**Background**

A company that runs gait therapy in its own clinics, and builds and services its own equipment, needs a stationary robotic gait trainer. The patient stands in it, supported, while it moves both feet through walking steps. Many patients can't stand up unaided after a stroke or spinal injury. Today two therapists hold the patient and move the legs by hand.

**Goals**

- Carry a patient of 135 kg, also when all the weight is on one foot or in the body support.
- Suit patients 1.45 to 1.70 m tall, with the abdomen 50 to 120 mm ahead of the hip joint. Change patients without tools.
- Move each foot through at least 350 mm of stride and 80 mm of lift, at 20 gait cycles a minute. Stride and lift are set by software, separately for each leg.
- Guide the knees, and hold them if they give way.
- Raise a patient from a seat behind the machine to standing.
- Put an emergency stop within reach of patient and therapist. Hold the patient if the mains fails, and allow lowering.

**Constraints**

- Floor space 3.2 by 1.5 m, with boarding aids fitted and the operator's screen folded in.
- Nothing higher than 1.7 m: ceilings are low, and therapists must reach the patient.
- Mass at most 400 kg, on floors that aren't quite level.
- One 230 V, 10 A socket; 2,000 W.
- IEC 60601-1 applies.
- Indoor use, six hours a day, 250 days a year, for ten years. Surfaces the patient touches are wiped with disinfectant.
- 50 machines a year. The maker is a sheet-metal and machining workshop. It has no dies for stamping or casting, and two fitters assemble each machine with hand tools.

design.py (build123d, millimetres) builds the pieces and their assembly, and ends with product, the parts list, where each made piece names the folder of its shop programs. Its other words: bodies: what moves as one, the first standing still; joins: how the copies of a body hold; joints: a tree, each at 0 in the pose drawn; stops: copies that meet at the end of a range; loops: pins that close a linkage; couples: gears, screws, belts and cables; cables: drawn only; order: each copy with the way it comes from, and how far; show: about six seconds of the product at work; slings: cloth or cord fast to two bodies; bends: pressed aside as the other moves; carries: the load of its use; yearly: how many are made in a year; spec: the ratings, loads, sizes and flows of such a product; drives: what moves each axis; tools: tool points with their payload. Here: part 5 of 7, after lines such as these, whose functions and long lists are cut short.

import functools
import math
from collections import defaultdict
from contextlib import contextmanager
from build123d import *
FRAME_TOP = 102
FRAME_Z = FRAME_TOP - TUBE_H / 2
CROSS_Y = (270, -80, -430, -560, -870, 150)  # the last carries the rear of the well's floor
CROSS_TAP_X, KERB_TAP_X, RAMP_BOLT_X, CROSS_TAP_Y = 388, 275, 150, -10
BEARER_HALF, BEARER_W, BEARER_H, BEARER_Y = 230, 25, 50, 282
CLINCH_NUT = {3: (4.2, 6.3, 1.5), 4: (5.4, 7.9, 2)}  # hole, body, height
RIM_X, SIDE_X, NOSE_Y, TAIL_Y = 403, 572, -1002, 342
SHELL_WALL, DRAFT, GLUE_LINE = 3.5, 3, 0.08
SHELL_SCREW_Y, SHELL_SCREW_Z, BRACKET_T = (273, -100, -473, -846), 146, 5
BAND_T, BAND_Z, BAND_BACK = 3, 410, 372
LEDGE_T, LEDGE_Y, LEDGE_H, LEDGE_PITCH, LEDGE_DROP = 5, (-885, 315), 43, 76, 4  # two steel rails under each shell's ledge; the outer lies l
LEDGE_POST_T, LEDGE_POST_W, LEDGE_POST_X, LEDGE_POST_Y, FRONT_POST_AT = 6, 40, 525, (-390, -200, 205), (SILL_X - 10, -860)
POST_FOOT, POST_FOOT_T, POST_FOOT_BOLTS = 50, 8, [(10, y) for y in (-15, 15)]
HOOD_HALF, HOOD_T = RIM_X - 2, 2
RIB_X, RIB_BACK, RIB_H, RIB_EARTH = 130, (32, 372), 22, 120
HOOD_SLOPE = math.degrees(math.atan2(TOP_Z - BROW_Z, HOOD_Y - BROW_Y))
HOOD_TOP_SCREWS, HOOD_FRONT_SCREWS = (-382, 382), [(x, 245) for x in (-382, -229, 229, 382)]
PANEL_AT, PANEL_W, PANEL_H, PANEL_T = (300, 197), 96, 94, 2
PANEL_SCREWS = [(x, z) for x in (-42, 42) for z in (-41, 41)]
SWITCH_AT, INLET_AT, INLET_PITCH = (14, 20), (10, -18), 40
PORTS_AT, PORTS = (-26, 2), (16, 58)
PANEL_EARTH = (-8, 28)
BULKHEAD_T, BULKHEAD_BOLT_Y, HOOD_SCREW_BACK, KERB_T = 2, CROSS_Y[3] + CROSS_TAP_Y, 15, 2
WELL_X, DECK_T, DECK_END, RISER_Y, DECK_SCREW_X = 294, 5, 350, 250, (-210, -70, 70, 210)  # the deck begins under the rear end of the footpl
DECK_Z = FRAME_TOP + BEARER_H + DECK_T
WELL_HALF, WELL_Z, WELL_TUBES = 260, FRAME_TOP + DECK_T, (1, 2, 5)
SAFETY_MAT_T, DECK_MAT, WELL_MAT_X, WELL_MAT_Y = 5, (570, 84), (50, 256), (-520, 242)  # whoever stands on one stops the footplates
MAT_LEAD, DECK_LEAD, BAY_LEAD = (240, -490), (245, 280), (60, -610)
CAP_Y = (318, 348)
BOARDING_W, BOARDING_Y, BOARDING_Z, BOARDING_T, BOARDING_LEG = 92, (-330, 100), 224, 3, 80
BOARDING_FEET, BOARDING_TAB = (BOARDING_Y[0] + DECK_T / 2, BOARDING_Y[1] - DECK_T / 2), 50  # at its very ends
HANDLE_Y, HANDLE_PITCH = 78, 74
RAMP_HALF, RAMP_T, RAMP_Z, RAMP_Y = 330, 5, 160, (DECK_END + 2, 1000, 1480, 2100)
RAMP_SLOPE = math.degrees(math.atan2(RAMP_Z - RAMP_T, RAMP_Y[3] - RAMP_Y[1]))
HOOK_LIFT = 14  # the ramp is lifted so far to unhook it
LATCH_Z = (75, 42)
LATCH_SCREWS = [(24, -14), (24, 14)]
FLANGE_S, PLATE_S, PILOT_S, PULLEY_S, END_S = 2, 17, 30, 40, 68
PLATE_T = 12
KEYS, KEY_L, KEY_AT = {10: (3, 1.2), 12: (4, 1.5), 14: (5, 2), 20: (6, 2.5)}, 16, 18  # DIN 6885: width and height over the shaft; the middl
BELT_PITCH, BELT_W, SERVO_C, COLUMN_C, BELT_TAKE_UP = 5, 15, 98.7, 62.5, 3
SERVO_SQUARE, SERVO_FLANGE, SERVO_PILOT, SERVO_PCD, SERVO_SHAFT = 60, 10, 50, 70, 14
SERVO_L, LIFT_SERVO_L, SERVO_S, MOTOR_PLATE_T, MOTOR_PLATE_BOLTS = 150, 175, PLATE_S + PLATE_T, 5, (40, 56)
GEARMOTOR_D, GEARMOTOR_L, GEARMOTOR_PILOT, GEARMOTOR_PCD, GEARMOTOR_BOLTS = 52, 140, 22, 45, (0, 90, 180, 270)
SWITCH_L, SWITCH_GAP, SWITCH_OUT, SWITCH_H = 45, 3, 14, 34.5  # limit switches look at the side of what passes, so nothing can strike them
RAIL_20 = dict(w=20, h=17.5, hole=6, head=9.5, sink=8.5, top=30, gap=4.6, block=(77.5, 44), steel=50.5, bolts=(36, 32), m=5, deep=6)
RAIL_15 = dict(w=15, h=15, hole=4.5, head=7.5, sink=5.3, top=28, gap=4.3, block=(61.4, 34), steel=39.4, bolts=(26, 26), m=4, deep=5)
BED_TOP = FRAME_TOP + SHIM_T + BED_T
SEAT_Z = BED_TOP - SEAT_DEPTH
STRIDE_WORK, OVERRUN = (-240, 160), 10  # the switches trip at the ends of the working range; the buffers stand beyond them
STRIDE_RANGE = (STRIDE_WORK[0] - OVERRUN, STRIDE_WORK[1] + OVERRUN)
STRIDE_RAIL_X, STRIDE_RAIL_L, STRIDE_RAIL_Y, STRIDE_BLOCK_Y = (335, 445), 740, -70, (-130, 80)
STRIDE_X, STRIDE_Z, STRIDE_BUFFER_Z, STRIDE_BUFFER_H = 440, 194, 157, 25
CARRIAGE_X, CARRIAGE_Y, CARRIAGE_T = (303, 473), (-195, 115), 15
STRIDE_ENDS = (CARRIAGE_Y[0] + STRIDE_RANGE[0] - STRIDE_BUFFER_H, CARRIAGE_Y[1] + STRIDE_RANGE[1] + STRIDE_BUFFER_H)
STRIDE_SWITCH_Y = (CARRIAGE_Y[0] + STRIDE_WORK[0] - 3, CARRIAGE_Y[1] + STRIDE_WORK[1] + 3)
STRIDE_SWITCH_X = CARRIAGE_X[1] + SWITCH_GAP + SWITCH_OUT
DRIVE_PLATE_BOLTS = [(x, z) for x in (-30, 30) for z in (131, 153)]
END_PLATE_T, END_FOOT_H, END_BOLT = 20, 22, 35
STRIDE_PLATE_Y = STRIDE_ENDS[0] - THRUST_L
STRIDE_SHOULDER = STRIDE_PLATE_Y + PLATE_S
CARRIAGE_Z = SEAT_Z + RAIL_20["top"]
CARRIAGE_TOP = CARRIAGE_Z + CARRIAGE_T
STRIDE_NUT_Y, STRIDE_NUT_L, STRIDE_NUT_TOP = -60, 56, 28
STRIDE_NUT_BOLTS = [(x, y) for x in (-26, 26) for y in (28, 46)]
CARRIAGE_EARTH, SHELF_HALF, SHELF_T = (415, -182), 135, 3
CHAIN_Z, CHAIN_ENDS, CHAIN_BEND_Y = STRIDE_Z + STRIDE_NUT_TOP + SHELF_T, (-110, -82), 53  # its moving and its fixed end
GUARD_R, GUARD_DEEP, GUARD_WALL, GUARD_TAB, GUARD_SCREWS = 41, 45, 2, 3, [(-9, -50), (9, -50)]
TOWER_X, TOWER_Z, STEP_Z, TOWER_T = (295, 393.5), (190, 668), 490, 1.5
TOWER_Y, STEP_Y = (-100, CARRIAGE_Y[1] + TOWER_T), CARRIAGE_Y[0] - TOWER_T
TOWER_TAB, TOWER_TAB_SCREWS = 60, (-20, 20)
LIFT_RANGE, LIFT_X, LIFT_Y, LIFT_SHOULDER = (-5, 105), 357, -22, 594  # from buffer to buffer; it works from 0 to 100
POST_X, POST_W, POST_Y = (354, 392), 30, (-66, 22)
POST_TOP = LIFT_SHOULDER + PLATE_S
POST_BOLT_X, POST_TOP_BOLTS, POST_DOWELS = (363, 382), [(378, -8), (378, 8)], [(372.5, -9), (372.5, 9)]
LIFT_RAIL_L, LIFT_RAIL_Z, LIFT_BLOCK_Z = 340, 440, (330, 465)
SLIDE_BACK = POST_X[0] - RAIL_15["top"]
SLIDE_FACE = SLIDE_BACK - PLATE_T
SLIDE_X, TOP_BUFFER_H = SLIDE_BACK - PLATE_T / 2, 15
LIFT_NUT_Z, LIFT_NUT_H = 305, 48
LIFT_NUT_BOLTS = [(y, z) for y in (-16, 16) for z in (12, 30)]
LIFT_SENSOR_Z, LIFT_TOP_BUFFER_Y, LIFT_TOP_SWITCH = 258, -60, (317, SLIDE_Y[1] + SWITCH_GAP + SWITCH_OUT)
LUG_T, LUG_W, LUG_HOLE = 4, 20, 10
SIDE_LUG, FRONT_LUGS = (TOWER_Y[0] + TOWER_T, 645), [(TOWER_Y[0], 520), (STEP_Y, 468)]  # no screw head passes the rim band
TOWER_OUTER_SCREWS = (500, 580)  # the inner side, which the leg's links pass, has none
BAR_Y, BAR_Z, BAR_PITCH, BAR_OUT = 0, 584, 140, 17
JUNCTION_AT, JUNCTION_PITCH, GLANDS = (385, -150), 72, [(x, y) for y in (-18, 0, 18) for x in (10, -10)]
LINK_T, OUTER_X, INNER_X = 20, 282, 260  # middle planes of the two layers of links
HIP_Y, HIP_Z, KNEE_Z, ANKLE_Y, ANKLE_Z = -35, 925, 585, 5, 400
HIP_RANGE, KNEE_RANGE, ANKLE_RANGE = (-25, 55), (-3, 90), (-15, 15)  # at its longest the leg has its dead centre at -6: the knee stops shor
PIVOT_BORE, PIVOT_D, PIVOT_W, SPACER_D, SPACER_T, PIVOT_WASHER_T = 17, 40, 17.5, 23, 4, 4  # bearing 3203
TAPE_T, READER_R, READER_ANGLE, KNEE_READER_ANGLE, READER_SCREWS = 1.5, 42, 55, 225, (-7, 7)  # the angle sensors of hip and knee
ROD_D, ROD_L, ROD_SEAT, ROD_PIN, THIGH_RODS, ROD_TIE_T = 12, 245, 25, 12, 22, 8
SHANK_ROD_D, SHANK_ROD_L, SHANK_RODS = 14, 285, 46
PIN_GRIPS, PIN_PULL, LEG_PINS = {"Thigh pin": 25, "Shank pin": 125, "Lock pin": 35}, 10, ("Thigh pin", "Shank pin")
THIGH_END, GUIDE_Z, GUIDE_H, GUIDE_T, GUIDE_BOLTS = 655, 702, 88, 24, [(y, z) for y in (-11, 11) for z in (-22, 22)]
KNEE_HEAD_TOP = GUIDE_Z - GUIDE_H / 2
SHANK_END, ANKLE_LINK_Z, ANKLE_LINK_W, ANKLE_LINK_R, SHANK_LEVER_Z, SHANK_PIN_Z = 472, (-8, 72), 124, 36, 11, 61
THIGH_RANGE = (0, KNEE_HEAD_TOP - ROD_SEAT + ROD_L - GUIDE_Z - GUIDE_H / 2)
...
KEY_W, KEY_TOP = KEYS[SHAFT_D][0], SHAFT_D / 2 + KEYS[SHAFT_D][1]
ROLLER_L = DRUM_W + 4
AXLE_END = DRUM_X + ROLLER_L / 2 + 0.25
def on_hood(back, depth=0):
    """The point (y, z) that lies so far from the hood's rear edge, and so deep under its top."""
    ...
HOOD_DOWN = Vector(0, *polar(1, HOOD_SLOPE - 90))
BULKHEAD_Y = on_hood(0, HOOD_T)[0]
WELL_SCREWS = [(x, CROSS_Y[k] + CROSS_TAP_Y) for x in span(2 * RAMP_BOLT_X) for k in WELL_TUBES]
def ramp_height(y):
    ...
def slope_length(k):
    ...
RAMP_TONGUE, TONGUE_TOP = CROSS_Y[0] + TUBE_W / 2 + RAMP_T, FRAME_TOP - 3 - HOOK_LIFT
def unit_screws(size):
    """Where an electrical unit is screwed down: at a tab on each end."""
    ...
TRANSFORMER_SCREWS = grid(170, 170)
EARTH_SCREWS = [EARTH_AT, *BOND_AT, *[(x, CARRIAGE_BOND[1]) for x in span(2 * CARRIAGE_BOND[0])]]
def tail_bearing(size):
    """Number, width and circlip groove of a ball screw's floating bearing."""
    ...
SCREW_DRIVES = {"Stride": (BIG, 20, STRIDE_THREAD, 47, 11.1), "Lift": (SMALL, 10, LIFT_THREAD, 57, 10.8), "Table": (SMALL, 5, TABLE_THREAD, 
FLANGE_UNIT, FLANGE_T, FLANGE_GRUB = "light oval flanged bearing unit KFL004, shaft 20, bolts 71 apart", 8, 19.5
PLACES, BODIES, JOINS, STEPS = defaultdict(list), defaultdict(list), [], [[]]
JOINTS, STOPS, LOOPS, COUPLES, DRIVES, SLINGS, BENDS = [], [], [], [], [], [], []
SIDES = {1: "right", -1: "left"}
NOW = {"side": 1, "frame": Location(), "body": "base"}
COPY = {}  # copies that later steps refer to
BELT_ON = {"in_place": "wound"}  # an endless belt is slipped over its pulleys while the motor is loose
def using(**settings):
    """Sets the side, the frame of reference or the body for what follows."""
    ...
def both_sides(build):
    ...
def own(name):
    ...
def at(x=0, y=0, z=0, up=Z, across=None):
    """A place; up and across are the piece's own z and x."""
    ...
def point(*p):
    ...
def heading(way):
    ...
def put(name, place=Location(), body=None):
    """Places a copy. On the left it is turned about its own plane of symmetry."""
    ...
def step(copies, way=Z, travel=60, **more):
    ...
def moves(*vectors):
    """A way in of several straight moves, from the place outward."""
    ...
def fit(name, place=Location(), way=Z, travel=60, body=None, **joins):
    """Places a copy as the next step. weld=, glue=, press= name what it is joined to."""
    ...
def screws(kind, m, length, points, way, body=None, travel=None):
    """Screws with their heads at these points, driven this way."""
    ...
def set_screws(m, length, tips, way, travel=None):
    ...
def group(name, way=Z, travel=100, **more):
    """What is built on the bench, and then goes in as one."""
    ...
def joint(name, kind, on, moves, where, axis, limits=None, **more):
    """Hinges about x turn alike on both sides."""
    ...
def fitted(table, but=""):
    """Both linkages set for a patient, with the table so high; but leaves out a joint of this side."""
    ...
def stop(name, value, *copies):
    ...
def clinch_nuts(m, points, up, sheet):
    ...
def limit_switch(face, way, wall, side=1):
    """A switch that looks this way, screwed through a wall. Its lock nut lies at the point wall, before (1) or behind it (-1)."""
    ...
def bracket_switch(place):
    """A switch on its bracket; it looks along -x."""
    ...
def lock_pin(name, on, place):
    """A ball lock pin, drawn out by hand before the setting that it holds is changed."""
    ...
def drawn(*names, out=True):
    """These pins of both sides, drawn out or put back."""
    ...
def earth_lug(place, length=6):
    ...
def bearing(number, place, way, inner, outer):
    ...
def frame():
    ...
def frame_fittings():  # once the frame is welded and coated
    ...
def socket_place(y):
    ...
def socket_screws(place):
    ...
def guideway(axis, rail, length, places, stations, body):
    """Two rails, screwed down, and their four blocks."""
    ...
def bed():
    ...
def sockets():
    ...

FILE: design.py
# ---- Stride and lift
def carriage():
    slide, foot = own("lift slide"), own("foot")
    with using(body=own("carriage")):
        with group(own("carriage")):
            plate = COPY[own("carriage")] = fit("Carriage plate", at(z=CARRIAGE_Z + CARRIAGE_T / 2))
            for post in POST_Y:
                for x, y in POST_DOWELS:
                    fit("Post dowel", at(x, post + y, CARRIAGE_TOP - 13), press=plate)
                fit("Tower post", at(POST_X[0], post, CARRIAGE_TOP))
                screws("Cap", 8, 30, [(x, post, CARRIAGE_Z) for x in POST_BOLT_X], Z)
            guideway("Lift", RAIL_15, LIFT_RAIL_L, [at(POST_X[0], y, LIFT_RAIL_Z, -X, Z) for y in POST_Y], [z - LIFT_RAIL_Z for z in LIFT_BLOCK_Z], slide)
            buffer = fit("Stride buffer", at(SLIDE_X, LIFT_Y, CARRIAGE_TOP))
            limit_switch((SLIDE_BACK + SWITCH_GAP, POST_Y[1], LIFT_SENSOR_Z), -X, (POST_X[0], POST_Y[1], LIFT_SENSOR_Z))
            COPY[slide] = fit("Lift slide", at(SLIDE_X, ANKLE_Y, ANKLE_Z), -X, body=slide)
            screws("Cap", 4, 16, [(SLIDE_FACE, y, z) for y, z in block_bolts(RAIL_15, POST_Y, LIFT_BLOCK_Z)], X, slide)
            with using(frame=at(SLIDE_FACE, ANKLE_Y, ANKLE_Z, -X)):
                step([put("Ankle bearing outer", body=slide), put("Ankle bearing inner", body=foot)])
                screws("Cap", 4, 20, [(x, y, RING_T - 5) for x, y in circle_of(RING_OUTER_PCD, RING_SCREW_ANGLES)], -Z, slide)
        screws("Cap", 5, 20, [(x, y, CARRIAGE_TOP) for x, y in block_bolts(RAIL_20, STRIDE_RAIL_X, STRIDE_BLOCK_Y)], -Z)
        fit("Junction box", at(*JUNCTION_AT, CARRIAGE_TOP))
        screws("Button", 4, 8, [(JUNCTION_AT[0], y, CARRIAGE_TOP + 2) for y in span(JUNCTION_PITCH, JUNCTION_AT[1])], -Z)
        earth_lug(at(*CARRIAGE_EARTH, CARRIAGE_TOP, across=Y), 8)
    joint(own("stride"), "slide", "base", own("carriage"), (STRIDE_X, 0, STRIDE_Z), Y, STRIDE_RANGE, after=fitted(150, "stride"))
    joint(own("lift"), "slide", own("carriage"), slide, (LIFT_X, LIFT_Y, ANKLE_Z), Z, LIFT_RANGE, after=fitted(200, "lift"))
    stop(own("lift"), LIFT_RANGE[0], COPY[slide], buffer)


def screw_drive(axis, slide, moved, nut, block_name, block_place):
    """A ball screw with its bearings, nut, motor and pulleys, on the plate that is there; z runs along the thread, x toward the motor.
    nut and block_place are given in the product's frame."""
    size, lead, length = SCREW_DRIVES[axis][:3]
    fixed, screw, rotor, j = NOW["body"], own(f"{axis.lower()} screw"), own(f"{axis.lower()} rotor"), size["journal"]
    servo = axis != "Table"
    centres = SERVO_C if servo else COLUMN_C
    step([put(f"Support {j} housing"), put(f"Support {j} rings", body=screw)])
    screws("Cap", size["m"], 20, [(x, y, -FLANGE_S - size["m"] - 1) for x, y in circle_of(size["bolts"])], -Z)
    if servo:
        with group(own(f"{axis.lower()} servo"), -Z, 220):
            fit("Motor plate", at(z=-SERVO_S))
            name = "Lift servo" if axis == "Lift" else "Servo"
            motor = step([put(f"{name} case", at(centres, 0, -SERVO_S)), put(f"{name} rotor", at(centres, 0, -SERVO_S), rotor)])
            screws("Cap", 5, 16, [(centres + x, y, SERVO_FLANGE - SERVO_S) for x, y in circle_of(SERVO_PCD)], -Z)
        screws("Button", 6, 16, [(x, 0, -SERVO_S - MOTOR_PLATE_T) for x in MOTOR_PLATE_BOLTS], Z)
    else:
        motor = step([put("Gear motor case", at(centres, 0, -PLATE_S)), put("Gear motor output", at(centres, 0, -PLATE_S), rotor)], Z, 80)
        screws("Button", 5, 30, [(centres + x, y, -PLATE_S - BRIDGE_T) for x, y in circle_of(GEARMOTOR_PCD, GEARMOTOR_BOLTS)], Z)
    with group(own(f"{axis.lower()} spindle"), Z, 100):
        spindle, along_screw = put(f"{axis} ball screw", body=screw), Plane(NOW["frame"]).z_dir
        with using(frame=Location(), body=moved):
            ball_nut = put(f"{axis} ball nut", nut)
            step([spindle, ball_nut])
            fit(block_name, block_place, Plane(nut).z_dir, 800)
        with using(frame=nut, body=moved):
            screws("Cap", 5, 20, [(x, y, -10) for x, y in nut_bolts(size)], Z)
        number, wide, _ = tail_bearing(size)
        bearing(number, at(z=length), Z, screw, fixed)
        fit(f"Circlip {size['tail']}", at(z=length + wide + 0.05), Z, 10, screw)
    with using(body=screw):
        fit(f"Lock nut {j}", at(z=-PILOT_S - 8), -Z)
        fit(f"Key {KEYS[size['end']][0]}", at(z=KEY_AT - END_S), -Y, 8)
        big = fit(f"{axis} pulley", at(z=-END_S), -Z)
        set_screws(4, 10 if servo else 6, [(0, size["end"] / 2 - 1, 4 - END_S)], -Y)
    with using(body=rotor):
        small = fit("Servo pulley", at(centres, 0, 8 - PULLEY_S, -Z, -X), -Z) if servo else fit("Table pulley", at(centres, 0, -END_S), -Z)
        set_screws(4, 6, [(centres, SERVO_SHAFT / 2, 4 - PULLEY_S) if servo else (centres, 4, 4 - END_S)], -Y)
    belt = put("Servo belt" if servo else "Table belt", at(z=-PULLEY_S - 10))
    joint(screw, "hinge", fixed, screw, (0, 0, 0), Z)
    joint(rotor, "hinge", fixed, rotor, (centres, 0, 0), Z)
    COUPLES.append({"follows": screw, "drive": slide, "ratio": -360 / lead * sum(along_screw), "between": [spindle, ball_nut], "unit": True})
    COUPLES.append({"follows": rotor, "drive": screw, "between": [small, big], "belt": belt})
    return motor, belt


def lift_drive():
    slide = own("lift slide")
    with using(body=own("carriage")):
        with group(own("lift drive"), Z, 520):
            fit("Lift drive plate", at(LIFT_X, LIFT_Y, POST_TOP + PLATE_T / 2))
            stop(own("lift"), LIFT_RANGE[1], COPY[slide], fit("Top buffer", at(SLIDE_X, LIFT_TOP_BUFFER_Y, POST_TOP, -Z), -Z))
            bracket_switch(at(*LIFT_TOP_SWITCH, POST_TOP, -Z, Y))
            place = at(LIFT_X, LIFT_Y, LIFT_NUT_Z)
            with using(frame=at(LIFT_X, LIFT_Y, LIFT_SHOULDER, -Z, Y)):
                motor, belt = screw_drive("Lift", own("lift"), slide, place, "Lift nut block", place)
        screws("Cap", 6, 25, [(x, post + y, POST_TOP + PLATE_T) for x, y in POST_TOP_BOLTS for post in POST_Y], -Z)
        screws("Cap", 5, 20, [(SLIDE_FACE, LIFT_Y + y, LIFT_NUT_Z + z) for y, z in LIFT_NUT_BOLTS], X, slide)
        step([belt], **BELT_ON)
    with using(body=slide, frame=at(SLIDE_FACE, ANKLE_Y, ANKLE_Z)):
        step([put("Shutter standoff", at(0, y, z, -X)) for y, z in SHUTTER_SCREWS], -X)
        fit("Hub shutter", at(-SHUTTER_OFF), -X)
        screws("Countersunk", 3, 8, [(-SHUTTER_OFF - SHUTTER_T, y, z) for y, z in SHUTTER_SCREWS], X)
    DRIVES.append({"joint": own("lift"), "by": motor, "rated": 2160, "peak": 4300, "speed": 250, "brake": True})  # the drive's 8.5 A limit the peak


def stride_drive():
    face = STRIDE_PLATE_Y - PLATE_T
    with group(own("stride drive"), Z, 600):
        fit("Stride drive plate", at(STRIDE_X, face + PLATE_T / 2, STRIDE_Z))
        with using(frame=at(STRIDE_X, STRIDE_SHOULDER, STRIDE_Z, Y, Z)):
            motor, belt = screw_drive("Stride", own("stride"), own("carriage"), at(STRIDE_X, STRIDE_NUT_Y, STRIDE_Z, Y), "Stride nut block", at(STRIDE_X, STRIDE_NUT_Y, STRIDE_Z))
    screws("Cap", 8, 30, [(STRIDE_X + x, face, z) for x, z in DRIVE_PLATE_BOLTS], Y)
    fit("Stride end plate", at(STRIDE_X, STRIDE_ENDS[1] + END_PLATE_T / 2, STRIDE_Z), Y)
    screws("Cap", 8, 30, [(x, STRIDE_ENDS[1] + END_PLATE_T / 2, SEAT_Z + END_FOOT_H) for x in span(2 * END_BOLT, STRIDE_X)], -Z)
    for y, way, value, switch_y in zip(STRIDE_ENDS, (Y, -Y), STRIDE_RANGE, STRIDE_SWITCH_Y):
        stop(own("stride"), value, COPY[own("carriage")], fit("Stride buffer", at(STRIDE_X, y, STRIDE_BUFFER_Z, way), way, 15))
        bracket_switch(at(STRIDE_SWITCH_X, switch_y, BED_TOP))
    with using(body=own("carriage")):
        fit("Chain shelf", at(STRIDE_X, 0, CHAIN_Z))
        screws("Cap", 6, 80, [(STRIDE_X + x, STRIDE_NUT_Y + y, CHAIN_Z) for x, y in STRIDE_NUT_BOLTS], -Z)
    step([belt], **BELT_ON)
    with using(frame=at(STRIDE_X, face, STRIDE_Z)):
        fit("Belt guard", way=-Y)
        screws("Button", 4, 10, [(x, -GUARD_TAB, z) for x, z in GUARD_SCREWS], Y)
    DRIVES.append({"joint": own("stride"), "by": motor, "rated": 715, "peak": 2150, "speed": 500, "brake": True})


def tower_cover():
    inside = TOWER_X[1] - TOWER_T
    with using(body=own("carriage")):
        with group(own("tower cover"), Z, 500):
            front = fit("Tower front", at(sum(TOWER_X) / 2))
            band = COPY[own("tower")] = [front, fit("Tower back", at(sum(TOWER_X) / 2), Y, weld=front)]
            fit("Tower inner side", at(TOWER_X[0] + TOWER_T / 2), -X, weld=band)
            fit("Tower lug", at(inside - LUG_T / 2, *SIDE_LUG, X), X, weld=front)
        for y, way in ((STEP_Y, Y), (TOWER_Y[1], -Y)):
            screws("Button", 4, 8, [(sum(TOWER_X) / 2 + x, y, CARRIAGE_Z + CARRIAGE_T / 2) for x in TOWER_TAB_SCREWS], way)
        with group(own("tower side"), X, 25):
            side = fit("Tower outer side", at(TOWER_X[1] - TOWER_T / 2))
            for y, z in FRONT_LUGS:
                fit("Tower lug", at(inside, y + TOWER_T + LUG_T / 2, z, Y, -X), -X, weld=side)
            fit("Bar handle", at(TOWER_X[1], BAR_Y, BAR_Z), X)
            screws("Button", 4, 8, [(inside, BAR_Y, z) for z in span(BAR_PITCH, BAR_Z)], X)
        screws("Button", 4, 8, [(TOWER_X[1], y, z) for y in POST_Y for z in TOWER_OUTER_SCREWS], -X)
        screws("Button", 4, 6, [(TOWER_X[1], SIDE_LUG[0] + LUG_HOLE, SIDE_LUG[1])], -X)
        screws("Button", 4, 6, [(inside - LUG_HOLE, y, z) for y, z in FRONT_LUGS], Y)


def bellows():  # their end frames hold by hook-and-loop tape, of which one half is glued on
    middles, ends = ((BULKHEAD_Y + STEP_Y) / 2, (TOWER_Y[1] + CAP_Y[1]) / 2), (COPY["bulkhead"], COPY[own("end cap")])
    for name, y, *faces in zip(("Front bellows", "Rear bellows"), middles, ends, COPY[own("tower")]):
        SLINGS.append([fit(name, at(y=y), Z, 300, own("carriage"), glue=faces), "base", own("carriage")])


# ---- Electrics, deck and shells
def electrics():
    with group("electrics", Z, 300):
        fit("Electrical plate")
        fit("Bay grommet", at(*BAY_LEAD, BAY_Z - BAY_T / 2), Z, 15)
        for name, (size, places) in UNITS.items():
            for x, y in places:
                fit(name, at(x, y, BAY_Z))
                screws("Button", 4, 6, [(x + u, y + v, BAY_Z + UNIT_TAB) for u, v in unit_screws(size)], -Z)
        with using(frame=at(*TRANSFORMER_AT, BAY_Z)):
            fit("Transformer")
            screws("Button", 4, 6, [(x, y, 2) for x, y in TRANSFORMER_SCREWS], -Z)
        for x, y in EARTH_SCREWS:
            earth_lug(at(x, y, BAY_Z))
        for place in FAN_AT:
            with using(frame=at(*place, BAY_Z)):
                fit("Fan")
                screws("Button", 4, 30, [(x, y, 25) for x, y in grid(FAN_PITCH, FAN_PITCH)], -Z)
        with using(frame=at(*BOARD_AT, BAY_Z)):
            step([put("Board standoff", at(x, y)) for x, y in BOARD_HOLES])
            fit("Control board", at(z=STANDOFF))
            screws("Button", 3, 6, [(x, y, STANDOFF + BOARD[2]) for x, y in BOARD_HOLES], -Z)
        with using(frame=at(PANEL_AT[0], NOSE_Y + HOOD_T, PANEL_AT[1])):  # it stays on the plate when the hood comes off
            inlet_screws = [Vector(x, 0, INLET_AT[1]) for x in span(INLET_PITCH, INLET_AT[0])]
            with group("mains panel", -Y):
                panel = fit("Mains panel")
                clinch_nuts(3, inlet_screws, Y, panel)
                clinch_nuts(4, [(PANEL_EARTH[0], 0, PANEL_EARTH[1])], Y, panel)
                earth_lug(at(PANEL_EARTH[0], CLINCH_NUT[4][2], PANEL_EARTH[1], Y, -X), 5)
                fit("Mains switch", at(SWITCH_AT[0], -PANEL_T, SWITCH_AT[1]), -Y, snap=panel)
                fit("Service ports", at(PORTS_AT[0], -PANEL_T, PORTS_AT[1]), -Y, snap=panel)
                COPY["inlet"] = fit("Mains inlet", at(INLET_AT[0], -PANEL_T, INLET_AT[1]), -Y)
                screws("Button", 3, 8, [p - Y * (PANEL_T + 3) for p in inlet_screws], Y)
            screws("Button", 3, 6, [(x, -PANEL_T, z) for x, z in PANEL_SCREWS], Y)
    screws("Cap", 6, 16, [(x, y, BAY_Z) for x, y in BAY_BOLTS], -Z)
    earth_lug(at(POLE_X + FRAME_EARTH[0], POLE_Y + FRAME_EARTH[1], POLE_FOOT, across=-X), 8)
    with group("bulkhead", Z, 400):
        COPY["bulkhead"] = fit("Bulkhead")
        clinch_nuts(4, [(x, *on_hood(HOOD_SCREW_BACK, HOOD_T + BULKHEAD_T)) for x in HOOD_TOP_SCREWS], HOOD_DOWN, COPY["bulkhead"])
    screws("Cap", 6, 14, [(x, BULKHEAD_BOLT_Y, FRAME_TOP + BULKHEAD_T) for x in span(2 * RAMP_BOLT_X)], -Z)


def kerb():
    with group(own("kerb"), Z, 600):
        strip = fit("Kerb", at(0, CROSS_Y[1], FRAME_TOP))
        band = fit("End band", at(y=sum(CAP_Y) / 2), Y, weld=strip)
        COPY[own("end cap")] = fit("End cap", at(y=CAP_Y[1] + KERB_T / 2), Y, weld=band)
    screws("Cap", 6, 14, [(KERB_TAP_X, y, FRAME_TOP + KERB_T) for y in CROSS_Y[:3]], -Z)


def deck():
    with group("well floor", Z, 600):
        floor = COPY["well floor"] = fit("Well floor", at(z=WELL_Z))
        for y in BOARDING_FEET:
            fit("Stirrup", at(0, y, FRAME_TOP), -Z, weld=floor)
    screws("Countersunk", 6, 16, [(x, y, WELL_Z) for x, y in WELL_SCREWS], -Z)
    plate = fit("Deck", at(z=DECK_Z), Z, 600)
    screws("Countersunk", 5, 16, [(x, BEARER_Y, DECK_Z) for x in DECK_SCREW_X], -Z)
    fit("Deck mat", at(0, DECK_END - 2 - DECK_MAT[1] / 2, DECK_Z), glue=plate)
    both_sides(lambda: fit("Well mat", at(sum(WELL_MAT_X) / 2, sum(WELL_MAT_Y) / 2, WELL_Z), glue=floor))


def boarding_plate():
    with group("boarding plate"):  # lifted out by its handle and its window before the footplates move
        channel = fit("Boarding plate", at(z=WELL_Z))
        for y in BOARDING_FEET:
            fit("Boarding foot", at(0, y, WELL_Z), -Z, 120, weld=channel, rests=COPY["well floor"])
        fit("Boarding handle", at(0, HANDLE_Y, BOARDING_Z))
        screws("Button", 5, 10, [(x, HANDLE_Y, BOARDING_Z - BOARDING_T) for x in span(HANDLE_PITCH - 14)], Z, travel=130)


def shell():
    feet = [("Front post", *FRONT_POST_AT, FRAME_TOP), *(("Ledge post", LEDGE_POST_X, y, BED_TOP) for y in LEDGE_POST_Y)]
    with group(own("ledge frame"), **moves(X * 25, Z * 400)):  # welded in a jig on its feet
        inner = fit("Ledge rail", at(RIM_X + LEDGE_T / 2))
        posts = [fit(name, at(y=y), -Z, weld=inner) for name, _, y, _ in feet]
        fit("Ledge rail", at(RIM_X + LEDGE_T / 2 + LEDGE_PITCH, 0, -LEDGE_DROP), weld=posts)
        for post, (_, *place) in zip(posts, feet):
            fit("Post foot", at(*place), -Z, weld=post)
        fit("Rim band", at(RIM_X - BAND_T / 2 - GLUE_LINE), -X, glue=inner)  # with an elastic adhesive
    screws("Cap", 6, 20, [(*p, z + POST_FOOT_T) for _, x, y, z in feet for p in foot_bolts(x, y)], -Z)
    name, out = own("shell").capitalize(), X * NOW["side"]
    with using(side=1):
        fit(name, way=out, travel=250)
    screws("Button", 5, 10, [(SIDE_X, y, SHELL_SCREW_Z) for y in SHELL_SCREW_Y], -X)


RIB_PLACE = Pos(RIB_X, *on_hood(sum(RIB_BACK) / 2, HOOD_T)) * Rot(HOOD_SLOPE, 0, 0)
HOOD_EARTH = RIB_PLACE * at(0, -RIB_EARTH, 8 - RIB_H, -X, -Y)


def hood():
    with group("hood", Vector(0, -1, 0.02).normalized(), 500):
        skin, ribs = fit("Hood"), []
        for side in SIDES:
            with using(side=side):
                ribs.append(fit("Hood rib", RIB_PLACE, -Z, weld=skin))
        with using(frame=HOOD_EARTH):
            clinch_nuts(4, [(0, 0, -HOOD_T)], -Z, ribs[0])
        earth_lug(HOOD_EARTH)
    screws("Button", 4, 6, [(x, NOSE_Y, z) for x, z in HOOD_FRONT_SCREWS], Y)
    screws("Button", 4, 6, [(x, *on_hood(HOOD_SCREW_BACK)) for x in HOOD_TOP_SCREWS], HOOD_DOWN)
    fit("Mains plug", at(PANEL_AT[0] + INLET_AT[0], NOSE_Y, PANEL_AT[1] + INLET_AT[1]), -Y, press=COPY["inlet"])  # plugged in and held by its contacts

# ---- Columns and table
def column():
    face, legs = HEAD_X - HEAD_T / 2, span(2 * COLUMN_Y)
    with group(own("column"), Z, 400):
        tube = fit("U tube", at(COLUMN_X, 0, ARCH_Z))
        fit("Upper bridge", at(COLUMN_X, 0, BRIDGE_Z[1]), -Z, 1100, clamp=tube)
        with group(own("table drive"), -Z, 1100):
            fit("Lower bridge", at(COLUMN_X, 0, BRIDGE_Z[0]), clamp=tube)
            with using(frame=at(COLUMN_X, TABLE_SCREW_Y, TABLE_SHOULDER, Z, Y)):
                motor, belt = screw_drive("Table", "table", "table", at(COLUMN_X, TABLE_SCREW_Y, TONGUE_Z + TONGUE_H / 2, -Z), "Table nut block", at(COLUMN_X, TABLE_SCREW_Y, TONGUE_Z))
            step([belt], **BELT_ON)
        for z, travel, way in zip(BRIDGE_Z, TABLE_RANGE, (Z, -Z)):
            x, y = COLUMN_X + TABLE_SWITCH[0], TABLE_SCREW_Y + TABLE_SWITCH[1]
            fit("Limit switch", at(x, y, TONGUE_Z + travel - way.Z * (TONGUE_H / 2 + SWITCH_GAP), way), -way, 40)
            fit("Switch nut", at(x, y, z - way.Z * BRIDGE_T / 2, -way), -way, 15)
        for way in (Y, -Y):
            fit("Tube grommet", at(COLUMN_X, COLUMN_Y + way.Y * (COLUMN_D - 5.2) / 2, COLUMN_CABLE_Z, way), way, 15)
        with group(own("column plate"), -X):
            plate = fit("Column plate", at(HEAD_X))
            fit("Plate grommet", at(HEAD_X, HEAD_CABLE_Y, COLUMN_CABLE_Z, X), X, 20)
            seal = fit("Slot seal", at(HEAD_X + (HEAD_T + SEAL_T) / 2, TABLE_SCREW_Y, TONGUE_Z), X, glue=plate)
        screws("Cap", 6, 16, [(face, y, z) for y, z in bridge_bolts(BRIDGE_BOLT)], X)
        screws("Cap", 6, 65, [(face, y, z) for y, z in bridge_bolts(BRIDGE_CLAMP)], X)
        set_screws(6, 10, [(COLUMN_X + COLUMN_D / 2, COLUMN_Y, z) for z in BRIDGE_Z], -X)
        with group(own("table guide"), -X):
            slider = fit("Table slider", at(z=SLIDER_Z), body="table")
            for y in legs:
                bushes = [fit("Slider bush", at(GUIDE_ROD_X, y, SLIDER_Z + way.Z * SLIDER_H / 2, way), way, body="table", press=slider) for way in (-Z, Z)]
                fit("Guide rod", at(GUIDE_ROD_X, y, HOLDER_Z[0] - LINK_T / 2), Z, 150)
                for z, way, travel, bush in zip(HOLDER_Z, (-Z, Z), TABLE_RANGE, bushes):
                    buffer = fit("Stop ring", at(GUIDE_ROD_X, y, z - way.Z * LINK_T / 2, -way), way)
                    fit("Rod holder", at(GUIDE_ROD_X, y, z), way, glue=buffer)
                    if y < 0:
                        stop("table", travel, bush, buffer)
                set_screws(5, 6, [(GUIDE_ROD_X - GUIDE_ROD_D / 2, y, z) for z in HOLDER_Z], X)
        screws("Cap", 5, 16, [(face - HOLDER_T, y, z) for y, z in holder_bolts()], X)
        bolts = screws("Cap", 8, 45, [(SLIDER_LEDGE + TONGUE_SINK, TABLE_SCREW_Y, z) for z in TONGUE_BOLT_Z], X, "table")
    BENDS.extend([seal, other] for other in (f"Table nut block-{len(PLACES['Table nut block'])}", *bolts))
    for y in legs:
        socket_screws(socket_place(y))
    COPY[own("table motor")] = motor


def column_cover():
    with group(own("column cover"), X, 120):
        cover = fit("Column cover", at(COVER_X[0], 0, ARCH_Z))
        fit("Badge", at(COVER_X[1], 0, BADGE_Z, X), X, glue=cover)
    for way in (Y, -Y):
        screws("Button", 4, 10, [(HEAD_X, way.Y * (COVER_R - 0.1), z) for z in COVER_SCREW_Z], -way)


def table_frame():
    rail = fit("Hand rail", at(z=RAIL_Z))
    beams, brackets = [], []
    for side in SIDES:
        with using(side=side):
            saddle = COPY[own("saddle")] = fit("Saddle", at(z=SADDLE_TOP - SADDLE_T / 2), -Z, weld=rail)
            ear = COPY[own("hip ear")] = fit("Hip ear", at(SADDLE_X[0] + EAR_T / 2, HIP_Y, HIP_Z), weld=saddle)  # dressed flush on the thigh's side
            brackets.append(fit("Hip bracket", at(BRACKET_X, 0, BRACKET_TOP - BRACKET_H / 2), weld=[rail, ear]))
            posts = [fit("Strut", at(BEAM_X, y, BRACKET_TOP), weld=brackets[-1]) for y in STRUT_Y] + [fit("Brace", Pos(BEAM_X, BRACE_Y, BRACKET_TOP) * Rot(BRACE_ANGLE, 0, 0), weld=brackets[-1])]
            beams.append(fit("Table beam", at(BEAM_X, 0, BEAM_Z), weld=posts))
    tie = fit("Table tie", at(0, TIE_Y, BEAM_Z), weld=beams)
    def cheek(name, x):
        JOINS.append([*step([put(name, at(x, WINCH_Y, WINCH_Z))], **moves(-Z * (CHEEK_LUG + 2), -Y * 220)), tie, "weld"])
    cheek("Motor cheek", MIDDLE_CHEEK_X)
    both_sides(lambda: cheek("Winch cheek", CHEEK_X))
    for side, beam, bracket in zip(SIDES, beams, brackets):
        with using(side=side):
            COPY[own("beam")] = beam
            fit("Roller axle", at(AXLE_END, ROLLER_Y, ROLLER_Z, -X), X, 30)
            fit("Axle nut", at(CHEEK_X - CHEEK_T / 2, ROLLER_Y, ROLLER_Z, -X), -X, 20)
            COPY[own("hip stop")] = fit("Stop pin", at(OUTER_X + 2, HIP_Y + HIP_STOP[0], HIP_Z + HIP_STOP[1], X), -X, glue=COPY[own("hip ear")])  # retaining compound
            for beam_end, bracket_end, way in zip(BEAM_Y, BRACKET_Y, (-Y, Y)):
                fit("Beam plug", at(BEAM_X, beam_end, BEAM_Z, way), way, 20, press=beam)
                fit("Bracket plug", at(BRACKET_X, bracket_end, BRACKET_TOP - BRACKET_H / 2, way), way, 20, press=bracket)
            fit("Rail plug", at(RAIL_X, RAIL_Y[1], RAIL_Z, Y), Y, 20, press=rail)


def winch():
    with using(frame=at(0, WINCH_Y, WINCH_Z)):
        face = CHEEK_X - CHEEK_T / 2
        for side in SIDES:
            with using(side=side):
                place = at(face, 0, 0, -X, -Y)
                step([put("Flange bearing housing", place), put("Flange bearing ring", place, "drum")], -Y, 80)
                screws("Cap", 8, 16, [(face - FLANGE_T, 0, z) for z in span(FLANGE_BOLTS)], X, travel=17)
        motor = step([put("Worm motor case", at(WORM_X)), put("Worm wheel", at(WORM_X), "drum")], X, 40)
        screws("Cap", 6, 16, [(MIDDLE_CHEEK_X - CHEEK_T / 2, y, 0) for y in span(WORM_BOLTS)], X, travel=17)
        with using(body="drum"):
            fit("Winch shaft", at(up=X, across=-Y), X, 2 * WINCH_HALF)
            step([put("Worm key", at(WORM_KEY_X, 0, 0, X, -Y))], **moves(X * KEY_SLIDE, Z * 15))
            set_screws(5, 6, [(WORM_X + sum(WORM_COLLAR) / 2, 0, KEY_TOP)], -Z)
            for side in SIDES:
                with using(side=side):
                    fit("Drum key", at(DRUM_KEY_X, 0, 0, X, -Y), Z, 15)
                    drum = COPY[own("drum")] = fit("Strap drum", at(DRUM_X, 0, 0, X, Z), X, 30)
                    set_screws(5, 10, [(DRUM_X, 0, KEY_TOP)], -Z, 30)
                    fit("Anchor pin", at(DRUM_X - ROLLER_L / 2, 0, -ANCHOR_R, X), X, 30, press=drum)
            set_screws(4, 4, [(x, 0, SHAFT_D / 2) for x in span(2 * (face - FLANGE_GRUB))], -Z)
        joint("drum", "hinge", "table", "drum", (0, 0, 0), X)
        fit("Winch back", way=Y)
        screws("Button", 4, 8, [(x, WINCH_BACK[1][0] + WINCH_T, z) for x in span(2 * CHEEK_X) for z in WINCH_BACK_SCREWS], -Y)
    both_sides(lambda: fit("Strap roller", at(DRUM_X, ROLLER_Y, ROLLER_Z, X), X, 40))
    with group("winch cover", -Y, 170):
        cover = fit("Winch cover")
        sides = [fit("Winch side", at(side * (WINCH_HALF + WINCH_T / 2), WINCH_Y, WINCH_Z), X * side, weld=cover) for side in SIDES]
        clinch_nuts(3, [(x, WINCH_FRONT + WINCH_T, z) for x, z in driver_box_screws()], Y, cover)
        clinch_nuts(4, [(x, y, WINCH_FLOOR) for x, y in hoist_relay_screws()], -Z, cover)
        fit("Hoist relay", at(*HOIST_RELAY_AT, WINCH_FLOOR + WINCH_T))
        screws("Button", 4, 6, [(x, y, WINCH_FLOOR + WINCH_T + UNIT_TAB) for x, y in hoist_relay_screws()], -Z)
        fit("Sling driver", at(y=WINCH_FRONT), -Y)
        screws("Button", 3, 6, [(x, WINCH_FRONT - 2, z) for x, z in driver_box_screws()], Y)
    screws("Button", 4, 8, [(x, WINCH_FRONT, z) for x in (*span(2 * CHEEK_X), MIDDLE_CHEEK_X) for z in WINCH_COVER_SCREWS], Y)
    fit("Pendant", at(WINCH_HALF + WINCH_T, *PENDANT_AT), X, 30, magnet=sides[0])
    for side in SIDES:
        with using(side=side):
            fit("Roller washer", at(AXLE_END, ROLLER_Y, ROLLER_Z, X), X, 20)
            screws("Button", 6, 12, [(AXLE_END + 1.6, ROLLER_Y, ROLLER_Z)], -X)
            joint(own("strap"), "cord", "table", own("strap"), (DRUM_X, STRAP_Y, ROLLER_Z), -Z, SLING_RANGE, after={**fitted(190), **{f"{name} stride": STRIDE_WORK[1] for name in SIDES.values()}})
            COUPLES.append({"follows": own("strap"), "drive": "drum", "ratio": math.radians((DRUM_EMPTY + DRUM_FULL) / 2), "drum": COPY[own("drum")]})  # at the strap's mean radius
    DRIVES.append({"joint": "drum", "by": motor, "rated": 68, "peak": 97, "speed": 75, "brake": True})


def table_top():
    under, beams = TABLE_TOP - TABLE_T, span(2 * BEAM_X)
    with using(body="table top"):
        with group("table top"):
            top = fit("Table top", at(z=under))
            fit("Abdomen pad", at(z=TABLE_TOP), glue=top)
            for x in beams:
                fit("Table insert", at(x, TOP_LEVER_Y, under, -Z), -Z)
                peg = fit("Table peg", at(x, TOP_PEG_Y, under + TOP_PEG_SEAT, -Z), -Z, glue=top)
            for x in span(2 * STOP_AT[0]):
                step([put(name, at(x, STOP_AT[1], TABLE_TOP)) for name in ("Stop box base", "Stop box lid", "Stop collar", "Stop button")])
                screws("Button", 4, 40, [(x, STOP_AT[1] + y, under) for y in STOP_SCREWS], Z)
        for x in beams:
            fit("Table washer", at(x, TOP_LEVER_Y, under - BEAM, -Z), -Z, 10)
            lever = fit("Table lever", at(x, TOP_LEVER_Y, under - BEAM - 1.6, -Z, -Y), -Z, 45)
    joint("table top", "slide", "table", "table top", (BEAM_X, TOP_LEVER_Y, under), Y, TOP_RANGE, holds_by=[lever, COPY["right beam"]])
    for value, copy in zip(TOP_RANGE, (peg, lever)):
        stop("table top", value, copy, COPY["right beam"])


def table():
    with using(body="table"):
        with group("table", Y, 800):
            table_frame()
            winch()
            table_top()
        screws("Cap", 8, 30, [(x, y, SADDLE_TOP) for x in span(2 * SLIDER_BOLT_X) for y in SLIDER_BOLT_Y], -Z)
    joint("table", "slide", "base", "table", (0, 0, SADDLE_TOP), Z, TABLE_RANGE, after={**drawn(*LEG_PINS), "right knee": 0, "left knee": 0})  # the telescopes follow it
    DRIVES.append({"joint": "table", "by": COPY["right table motor"], "rated": 4000, "peak": 6800, "speed": 15, "brake": True})  # both columns' motors together, run in step


def back_support():
    tails = []
    for side in SIDES:
        with using(side=side, body=f"{SIDES[side]} strap"):
            tails.append(step([put(name, at(DRUM_X, STRAP_Y)) for name in ("Buckle tail", "Sling buckle", "Strap tongue")], -Z, 80)[0])
    SLINGS.append([fit("Pelvic sling", at(0, SLING_Y), Y, 40, "right strap", sew=tails), "right strap", "left strap"])
    back = SEAT_PAD_Y + SEAT_PAD[2]
    with using(body="back bar"):
        with group("back bar", Y, 160):  # drawn off for boarding
            bar = fit("Back bar", at(z=RAIL_Z))
            tube = fit("Pad tube", at(0, back + SEAT_PLATE_T + SEAT_TUBE[0] / 2, RAIL_Z), weld=bar)
            plate = fit("Pad plate", at(0, back, SEAT_PAD_Z), -Y, weld=tube)
            fit("Buttock pad", at(0, back, SEAT_PAD_Z), -Y, glue=plate)
    pins = []
    both_sides(lambda: pins.append(lock_pin("Lock pin", "back bar", at(RAIL_X + BACK_BAR_D / 2, LOCK_PIN_Y, RAIL_Z, X))))
    joint("back bar", "slide", "table", "back bar", (RAIL_X, LOCK_PIN_Y, RAIL_Z), Y, BACK_BAR_RANGE, comes_out=True, after=drawn("Lock pin"), holds_by=[pins[0], "Hand rail-1"])
    stop("back bar", BACK_BAR_RANGE[0], bar, COPY["right saddle"])


# ---- Legs
def pivot_bearing(x, z, inner, outer, link):
    """A bearing, set with retaining compound in the head of the link whose middle plane is x, and its spacer."""
    shoulder = x + LINK_T / 2 - 2
    JOINS.append([bearing(3203, at(shoulder - PIVOT_W, HIP_Y, z, X), -X, inner, outer)[1], link, "glue"])
    fit("Pivot spacer", at(shoulder, HIP_Y, z, -X), X, 25, inner)


def pivot_screw(x, z, length, body):
    face = x + LINK_T / 2 - 2 - PIVOT_W
    fit("Pivot washer", at(face, HIP_Y, z, -X), -X, body=body)
    screws("Cap", 10, length, [(face - PIVOT_WASHER_T, HIP_Y, z)], X, body)


def pinned_rod(name, x, y, z, way, link):
    """An index rod in the link that ends at z."""
    copy = fit(name, at(x, y, z - way.Z * ROD_SEAT, way), way)
    fit("Rod pin", at(x - LINK_T / 2, y, z - way.Z * (ROD_SEAT - ROD_PIN), X), -X, 25, press=link)
    return copy


def reader(name, face, z, angle, body):
    with using(frame=Pos(face, HIP_Y, z) * Rot(angle, 0, 0), body=body):
        fit(name, at(-LINK_T / 2, READER_R), Y, 20)
        screws("Cap", 3, 25, [(-LINK_T, READER_R, v) for v in READER_SCREWS], X)


def leg():
    thigh, knee, shank, ankle, foot = (own(name) for name in ("thigh", "knee head", "shank", "ankle link", "foot"))
    thigh_rods, shank_rods, hub_face = span(2 * THIGH_RODS, HIP_Y), span(2 * SHANK_RODS, ANKLE_Y), HANGER_X + LINK_T / 2
    thigh_top, shank_tip = KNEE_HEAD_TOP - ROD_SEAT + ROD_L, SHANK_END + ROD_SEAT - SHANK_ROD_L
    with using(frame=at(hub_face, ANKLE_Y, ANKLE_Z, X), body=foot):
        with group(own("ankle hub"), -Z, 80):  # its dowels are pressed in on the bench
            hub = fit("Ankle hub")
            for x in span(2 * HUB_BOLT):
                fit("Hub dowel", at(x, 0, -9), -Z, 20, press=hub)
        screws("Cap", 4, 30, [(x, y, 5) for x, y in circle_of(RING_INNER_PCD, RING_SCREW_ANGLES)], Z, travel=55)
    with group(own("leg"), -X, 160):
        with using(body=shank):
            shank_plate = fit("Shank", at(OUTER_X, HIP_Y, KNEE_Z))
            knee_stop = fit("Stop pin", at(INNER_X + 2, HIP_Y + KNEE_STOP[0], KNEE_Z + KNEE_STOP[1], X), -X, glue=shank_plate)  # retaining compound
            butt = fit("Knee butt", at(OUTER_X + LINK_T / 2, HIP_Y + KNEE_BUTT[0], KNEE_Z + KNEE_BUTT[1], -X), -X, press=shank_plate)
            shank_rod, _ = (pinned_rod("Shank rod", OUTER_X, y, SHANK_END, -Z, shank_plate) for y in shank_rods)
        with using(body=ankle):
            link = fit("Ankle link", at(OUTER_X, ANKLE_Y, ANKLE_Z), -Z, SHANK_ROD_L)
            fit("Ankle bush", at(OUTER_X - LINK_T / 2, ANKLE_Y, ANKLE_Z, X), -X, press=link)
            COPY[own("ankle pin")] = fit("Ankle pin", at(OUTER_X + LINK_T / 2, ANKLE_Y, ANKLE_Z + ANKLE_PIN_R, -X), -X, press=link)
            shank_lever = fit("Clamp lever", at(OUTER_X, shank_rods[0] - SHANK_ROD_D / 2 - 11.99, ANKLE_Z + SHANK_LEVER_Z, -Y, -X), -Y)  # holds the link while the pin is out, and takes out the pin's play
        lock_pin("Shank pin", ankle, at(OUTER_X, ANKLE_Y - ANKLE_LINK_W / 2, ANKLE_Z + SHANK_PIN_Z, -Y))
        with using(body=shank):
            shank_washers = step([put("Stop washer", at(OUTER_X, y, shank_tip, -Z)) for y in shank_rods], -Z)
            screws("Cap", 6, 12, [(OUTER_X, y, shank_tip - 1.6) for y in shank_rods], Z)
        with group(own("thigh"), -X):
            with using(body=knee):
                head = fit("Knee head", at(INNER_X, HIP_Y, KNEE_Z))
                pivot_bearing(INNER_X, KNEE_Z, shank, knee, head)
                fit("Knee tape", at(INNER_X, HIP_Y, KNEE_Z, -Z), -Z, glue=head)
                pinned_rod("Thigh rod", INNER_X, HIP_Y, KNEE_HEAD_TOP, Z, head)
                for y, inward in zip(thigh_rods[::-1], (-Y, Y)):  # the front one last: the clamp lever holds it
                    guide_rod = fit("Telescope rod", at(INNER_X, y, KNEE_HEAD_TOP - ROD_SEAT))
                    set_screws(5, 6, [(INNER_X, y - inward.Y * ROD_D / 2, KNEE_HEAD_TOP - ROD_SEAT / 2)], inward)
            guide = fit("Thigh guide", at(INNER_X, HIP_Y, GUIDE_Z), Z, ROD_L, thigh)
            with using(body=knee):
                tie = fit("Rod tie", at(INNER_X, HIP_Y, thigh_top))
                screws("Cap", 5, 20, [(INNER_X, y, thigh_top + ROD_TIE_T) for y in (*thigh_rods, HIP_Y)], -Z)
            with using(body=thigh):
                thigh_plate = fit("Thigh", at(OUTER_X, HIP_Y, HIP_Z), X)
                screws("Cap", 5, 40, [(INNER_X - GUIDE_T / 2, HIP_Y + y, GUIDE_Z + z) for y, z in GUIDE_BOLTS], X)
                thigh_lever = fit("Clamp lever", at(INNER_X, thigh_rods[0] - ROD_D / 2 - 12, GUIDE_Z, -Y, -Z), -Y)
                pivot_bearing(OUTER_X, HIP_Z, "table", thigh, thigh_plate)
                fit("Hip tape", at(OUTER_X, HIP_Y, HIP_Z), glue=thigh_plate)
            lock_pin("Thigh pin", thigh, at(INNER_X - GUIDE_T / 2, HIP_Y, GUIDE_Z, -X))
        pivot_screw(INNER_X, KNEE_Z, 45, shank)
        reader("Knee reader", OUTER_X - LINK_T / 2, KNEE_Z, KNEE_READER_ANGLE, shank)
    pivot_screw(OUTER_X, HIP_Z, 40, "table")
    reader("Hip reader", SADDLE_X[0], HIP_Z, READER_ANGLE, "table")
    joint(own("hip"), "hinge", "table", thigh, (OUTER_X, HIP_Y, HIP_Z), -X, HIP_RANGE)
    joint(own("thigh length"), "slide", thigh, knee, (INNER_X, HIP_Y, GUIDE_Z), -Z, THIGH_RANGE, after={**drawn(*LEG_PINS), **fitted(140, "thigh length")}, holds_by=[thigh_lever, guide_rod])
    joint(own("knee"), "hinge", knee, shank, (INNER_X, HIP_Y, KNEE_Z), X, KNEE_RANGE)
    joint(own("shank length"), "slide", shank, ankle, (OUTER_X, ANKLE_Y, ANKLE_Z), -Z, SHANK_RANGE, after={**drawn(*LEG_PINS), **fitted(80, "shank length")}, holds_by=[shank_lever, shank_rod])
    LOOPS.append({"between": [foot, own("lift slide")], "at": point(SLIDE_FACE - RING_T / 2, ANKLE_Y, ANKLE_Z), "axis": list(X)})
    for k in (0, 1):
        stop(own("hip"), HIP_RANGE[k], COPY[own("hip stop")], thigh_plate)
        stop(own("knee"), KNEE_RANGE[k], (knee_stop, butt)[k], head)
        stop(own("thigh length"), THIGH_RANGE[k], guide, (head, tie)[k])
        stop(own("shank length"), SHANK_RANGE[k], link, (shank_plate, shank_washers[0])[k])


def footplate():
    face, pin, springs = HANGER_X - LINK_T / 2, COPY[own("ankle pin")], []
    with using(body=own("foot")):
        with group(own("footplate"), -X, 20):
            hanger = fit("Foot hanger", at(HANGER_X, ANKLE_Y, ANKLE_Z))
            plate = COPY[own("footplate")] = fit("Footplate", at(z=SOLE_Z - FOOTPLATE_T / 2), -Z)
            screws("Cap", 8, 30, [(HANGER_X, ANKLE_Y + y, SOLE_Z - FOOTPLATE_T) for y in (-9, 9)], Z)
            fit("Foot angle", at(face, ANKLE_Y, SOLE_Z), -X)
            screws("Cap", 6, 20, [(face - GUSSET_T, y, SOLE_Z + GUSSET_BOLT) for y in span(2 * HANGER_BOLT, ANKLE_Y)], X)
            screws("Cap", 6, 20, [(face - GUSSET_BOLT, y, SOLE_Z + GUSSET_T) for y in span(2 * HANGER_BOLT, ANKLE_Y)], -Z)
            for y in FOOT_TREAD_Y:
                fit("Foot tread", at(FOOT_TREAD_X, y, SOLE_Z), glue=plate)
        screws("Cap", 8, 30, [(face + 2, ANKLE_Y, z) for z in span(2 * HUB_BOLT, ANKLE_Z)], X)
        for out in (Y, -Y):
            start = Vector(HANGER_X, ANKLE_Y, ANKLE_Z + SPRING_Z) + out * (ANKLE_PIN_D / 2 - SPRING_PRELOAD)
            springs.append(fit("Ankle spring", at(*start, out), out, 50))
            set_screws(SPRING_PLUG, 10, [start + out * SPRING_H], -out)
        for y in FOOT_STRAP_Y:
            JOINS.append([*step([put("Foot strap", at(0, y, SOLE_Z))], in_place="threaded"), plate, "tie"])
    BENDS.extend([spring, pin] for spring in springs)
    joint(own("ankle"), "hinge", own("ankle link"), own("foot"), (OUTER_X, ANKLE_Y, ANKLE_Z), X, ANKLE_RANGE, holds_by=[springs[0], pin])
    for value in ANKLE_RANGE:
        stop(own("ankle"), value, hanger, pin)


def knee_pad():
    with using(body=own("shank")):
        fit("Knee arm", at(0, ARM_Y - ARM_T, KNEE_Z), -Y)
        screws("Cap", 10, 40, [(OUTER_X, ARM_Y - ARM_T, z) for z in span(2 * ARM_BOLT, KNEE_Z)], Y)
        with using(frame=at(PAD_X, ARM_Y, KNEE_Z)):
            with group(own("knee pad"), Y):
                cup = fit("Knee shell")
                fit("Pad insert", at(up=-Y), -Y, press=cup)
                fit("Knee cushion", way=Y, glue=cup)
            fit("Pad lever", at(y=-ARM_T, up=-Y), -Y)


# ---- Operator station and ramp
def station():
    middle = sum(TRAY_Y) / 2
    turned = Pos(POLE_X, POLE_Y) * Rot(0, 0, STATION_TURN)
    with using(frame=turned):
        pole = fit("Pole", at(z=POLE_FOOT), Z, 400)
    socket_screws(at(POLE_X, POLE_Y, POLE_FOOT))
    with using(frame=turned):
        with group("tray", Z, 320):
            collar = fit("Tray collar", at(z=COLLAR_Z))
            arm = fit("Tray arm", at(z=COLLAR_Z + COLLAR_H), weld=collar)
            tray = fit("Keyboard tray", at(z=TRAY_Z), weld=arm)
            fit("Tray handle", at(TRAY_X[0], middle, TRAY_Z - 3), -Z, weld=tray)
        fit("Wing screw", at(-COLUMN_D / 2 - 12, 0, COLLAR_Z + COLLAR_H / 2, -X), -X)
        fit("Pole bush", at(z=POLE_TOP), Z, 80)
        mast = fit("Mast", at(z=MAST_Z[0]), Z, 100)
        set_screws(6, 10, [(0, MAST_D / 2, POLE_TOP - 30)], -Y)
        root, link, head = put("Arm root", at(z=ARM_Z)), put("Arm link", at(z=ARM_Z), "monitor link"), put("Arm head", at(z=ARM_Z), "monitor")
        step([put("Arm collar", at(z=ARM_Z)), root, link, head], Z, 120)
        set_screws(6, 6, [(-MAST_D / 2, 0, ARM_Z + 24)], X)
        fit("Mast plug", at(z=MAST_Z[1]), press=mast)
        fit("Monitor", at(WRIST[0], MONITOR_Y, MONITOR_Z), Y, body="monitor")
        screws("Button", 4, 10, [(WRIST[0] + x, MONITOR_Y - 4, MONITOR_Z + z) for x, z in grid(VESA, VESA)], Y, "monitor")
        fit("Keyboard", at(TRAY_X[1] - 212, middle, TRAY_Z + TRAY_T), rests=tray)
        fit("Mouse", at(TRAY_X[0] + 34, middle, TRAY_Z + TRAY_T), rests=tray)
        joint("monitor elbow", "hinge", "base", "monitor link", (*ELBOW, ARM_Z), Z, (-180, 0), holds_by=[root, link])
        joint("monitor wrist", "hinge", "monitor link", "monitor", (*WRIST, ARM_Z), Z, (-10, 40), holds_by=[link, head])


def ramp():
    ribs = (RAMP_T / 2 - RAMP_HALF, 0, RAMP_HALF - RAMP_T / 2)
    for k, (name, tread, count) in enumerate((("Platform", "Floor mat", 3), ("Slope", "Ramp strip", 3), ("Toe", "Ramp strip", 4))):
        start = RAMP_Y[k] + 0.5 * (k > 0)
        slope = Pos(0, start, ramp_height(start)) * Rot(-RAMP_SLOPE * (k > 0), 0, 0)
        length = slope_length(k) if k else RAMP_Y[1] - RAMP_Y[0]
        with group(name.lower(), Y, **({} if k else moves(Z * HOOK_LIFT, Y * 100))):
            top = fit(f"{name} top", slope)
            webs = [fit(f"{name} rib", at(x), -Z, weld=top) for x in ribs]
            if k == 0:
                fit("Ramp flange", at(0, RAMP_TONGUE, FRAME_Z), -Y, weld=webs, rests=[COPY[f"{side} ramp peg"] for side in SIDES.values()])
            for n in range(count):
                fit(tread, slope * Pos(0, length * (n + 0.5) / count, RAMP_T), glue=top)


def latches():
    for y, z in zip(RAMP_Y[1:], LATCH_Z):
        step([put(name, at(RAMP_HALF, y, z)) for name in ("Latch", "Latch keeper")], X)
        screws("Button", 4, 6, [(RAMP_HALF + 2, y + s * dy, z + dz) for s in (-1, 1) for dy, dz in LATCH_SCREWS], -X)


BODIES["base"] = []
frame()
for stage in (frame_fittings, bed, carriage, lift_drive, stride_drive, sockets, kerb):
    both_sides(stage)
electrics()
deck()
for stage in (tower_cover, shell, column, bellows):
    both_sides(stage)
table()
for stage in (leg, footplate, knee_pad, column_cover):
    both_sides(stage)
boarding_plate()
back_support()
station()
hood()
ramp()
both_sides(latches)


CABLES, EARTH_WIRE = [], "#9fb52b rubber"


def cable(d, *route, finish="black rubber"):
    """A cable through these points. A body's name among them holds for the points after it; a Vector is the heading at the point before it."""
    body, marks = "base", []
    for item in route:
        if isinstance(item, str):
            body = item
        elif isinstance(item, Vector):
            marks[-1][2] = item
        else:
            marks.append([body, item, None])
    spots = [Vector(p) for _, p, _ in marks]
    legs = [(b - a).normalized() for a, b in zip(spots, spots[1:])]
    ways = [(a + b).normalized() for a, b in zip(legs[:1] + legs, legs + legs[-1:])]
    CABLES.append({"d": d, "finish": finish, "through": [[body, point(*p), heading(given or way)] for (body, p, given), way in zip(marks, ways)]})


def plug(name, k=0, offset=0):
    """A place in the row of plugs on top of an electrical unit."""
    size, places = UNITS[name]
    return places[k][0] + offset * (size[1] < 100), places[k][1] + offset * (size[1] > 100), BAY_Z + size[2] + 8


def jumper(d, start, end, height):
    """A lead that arches from one plug to another."""
    between = lambda f: (*(a + (b - a) * f for a, b in zip(start[:2], end)), height)
    far = math.dist(start[:2], end[:2]) > 150
    level = Vector(end[0] - start[0], end[1] - start[1]).normalized()
    cable(d, start, Z, *([between(0.2), level, between(0.85), level] if far else [between(0.5)]), end, -Z)


def terminal(x, y):
    return BOARD_AT[0] + x, BOARD_AT[1] + y, BAY_Z + STANDOFF + BOARD[2]
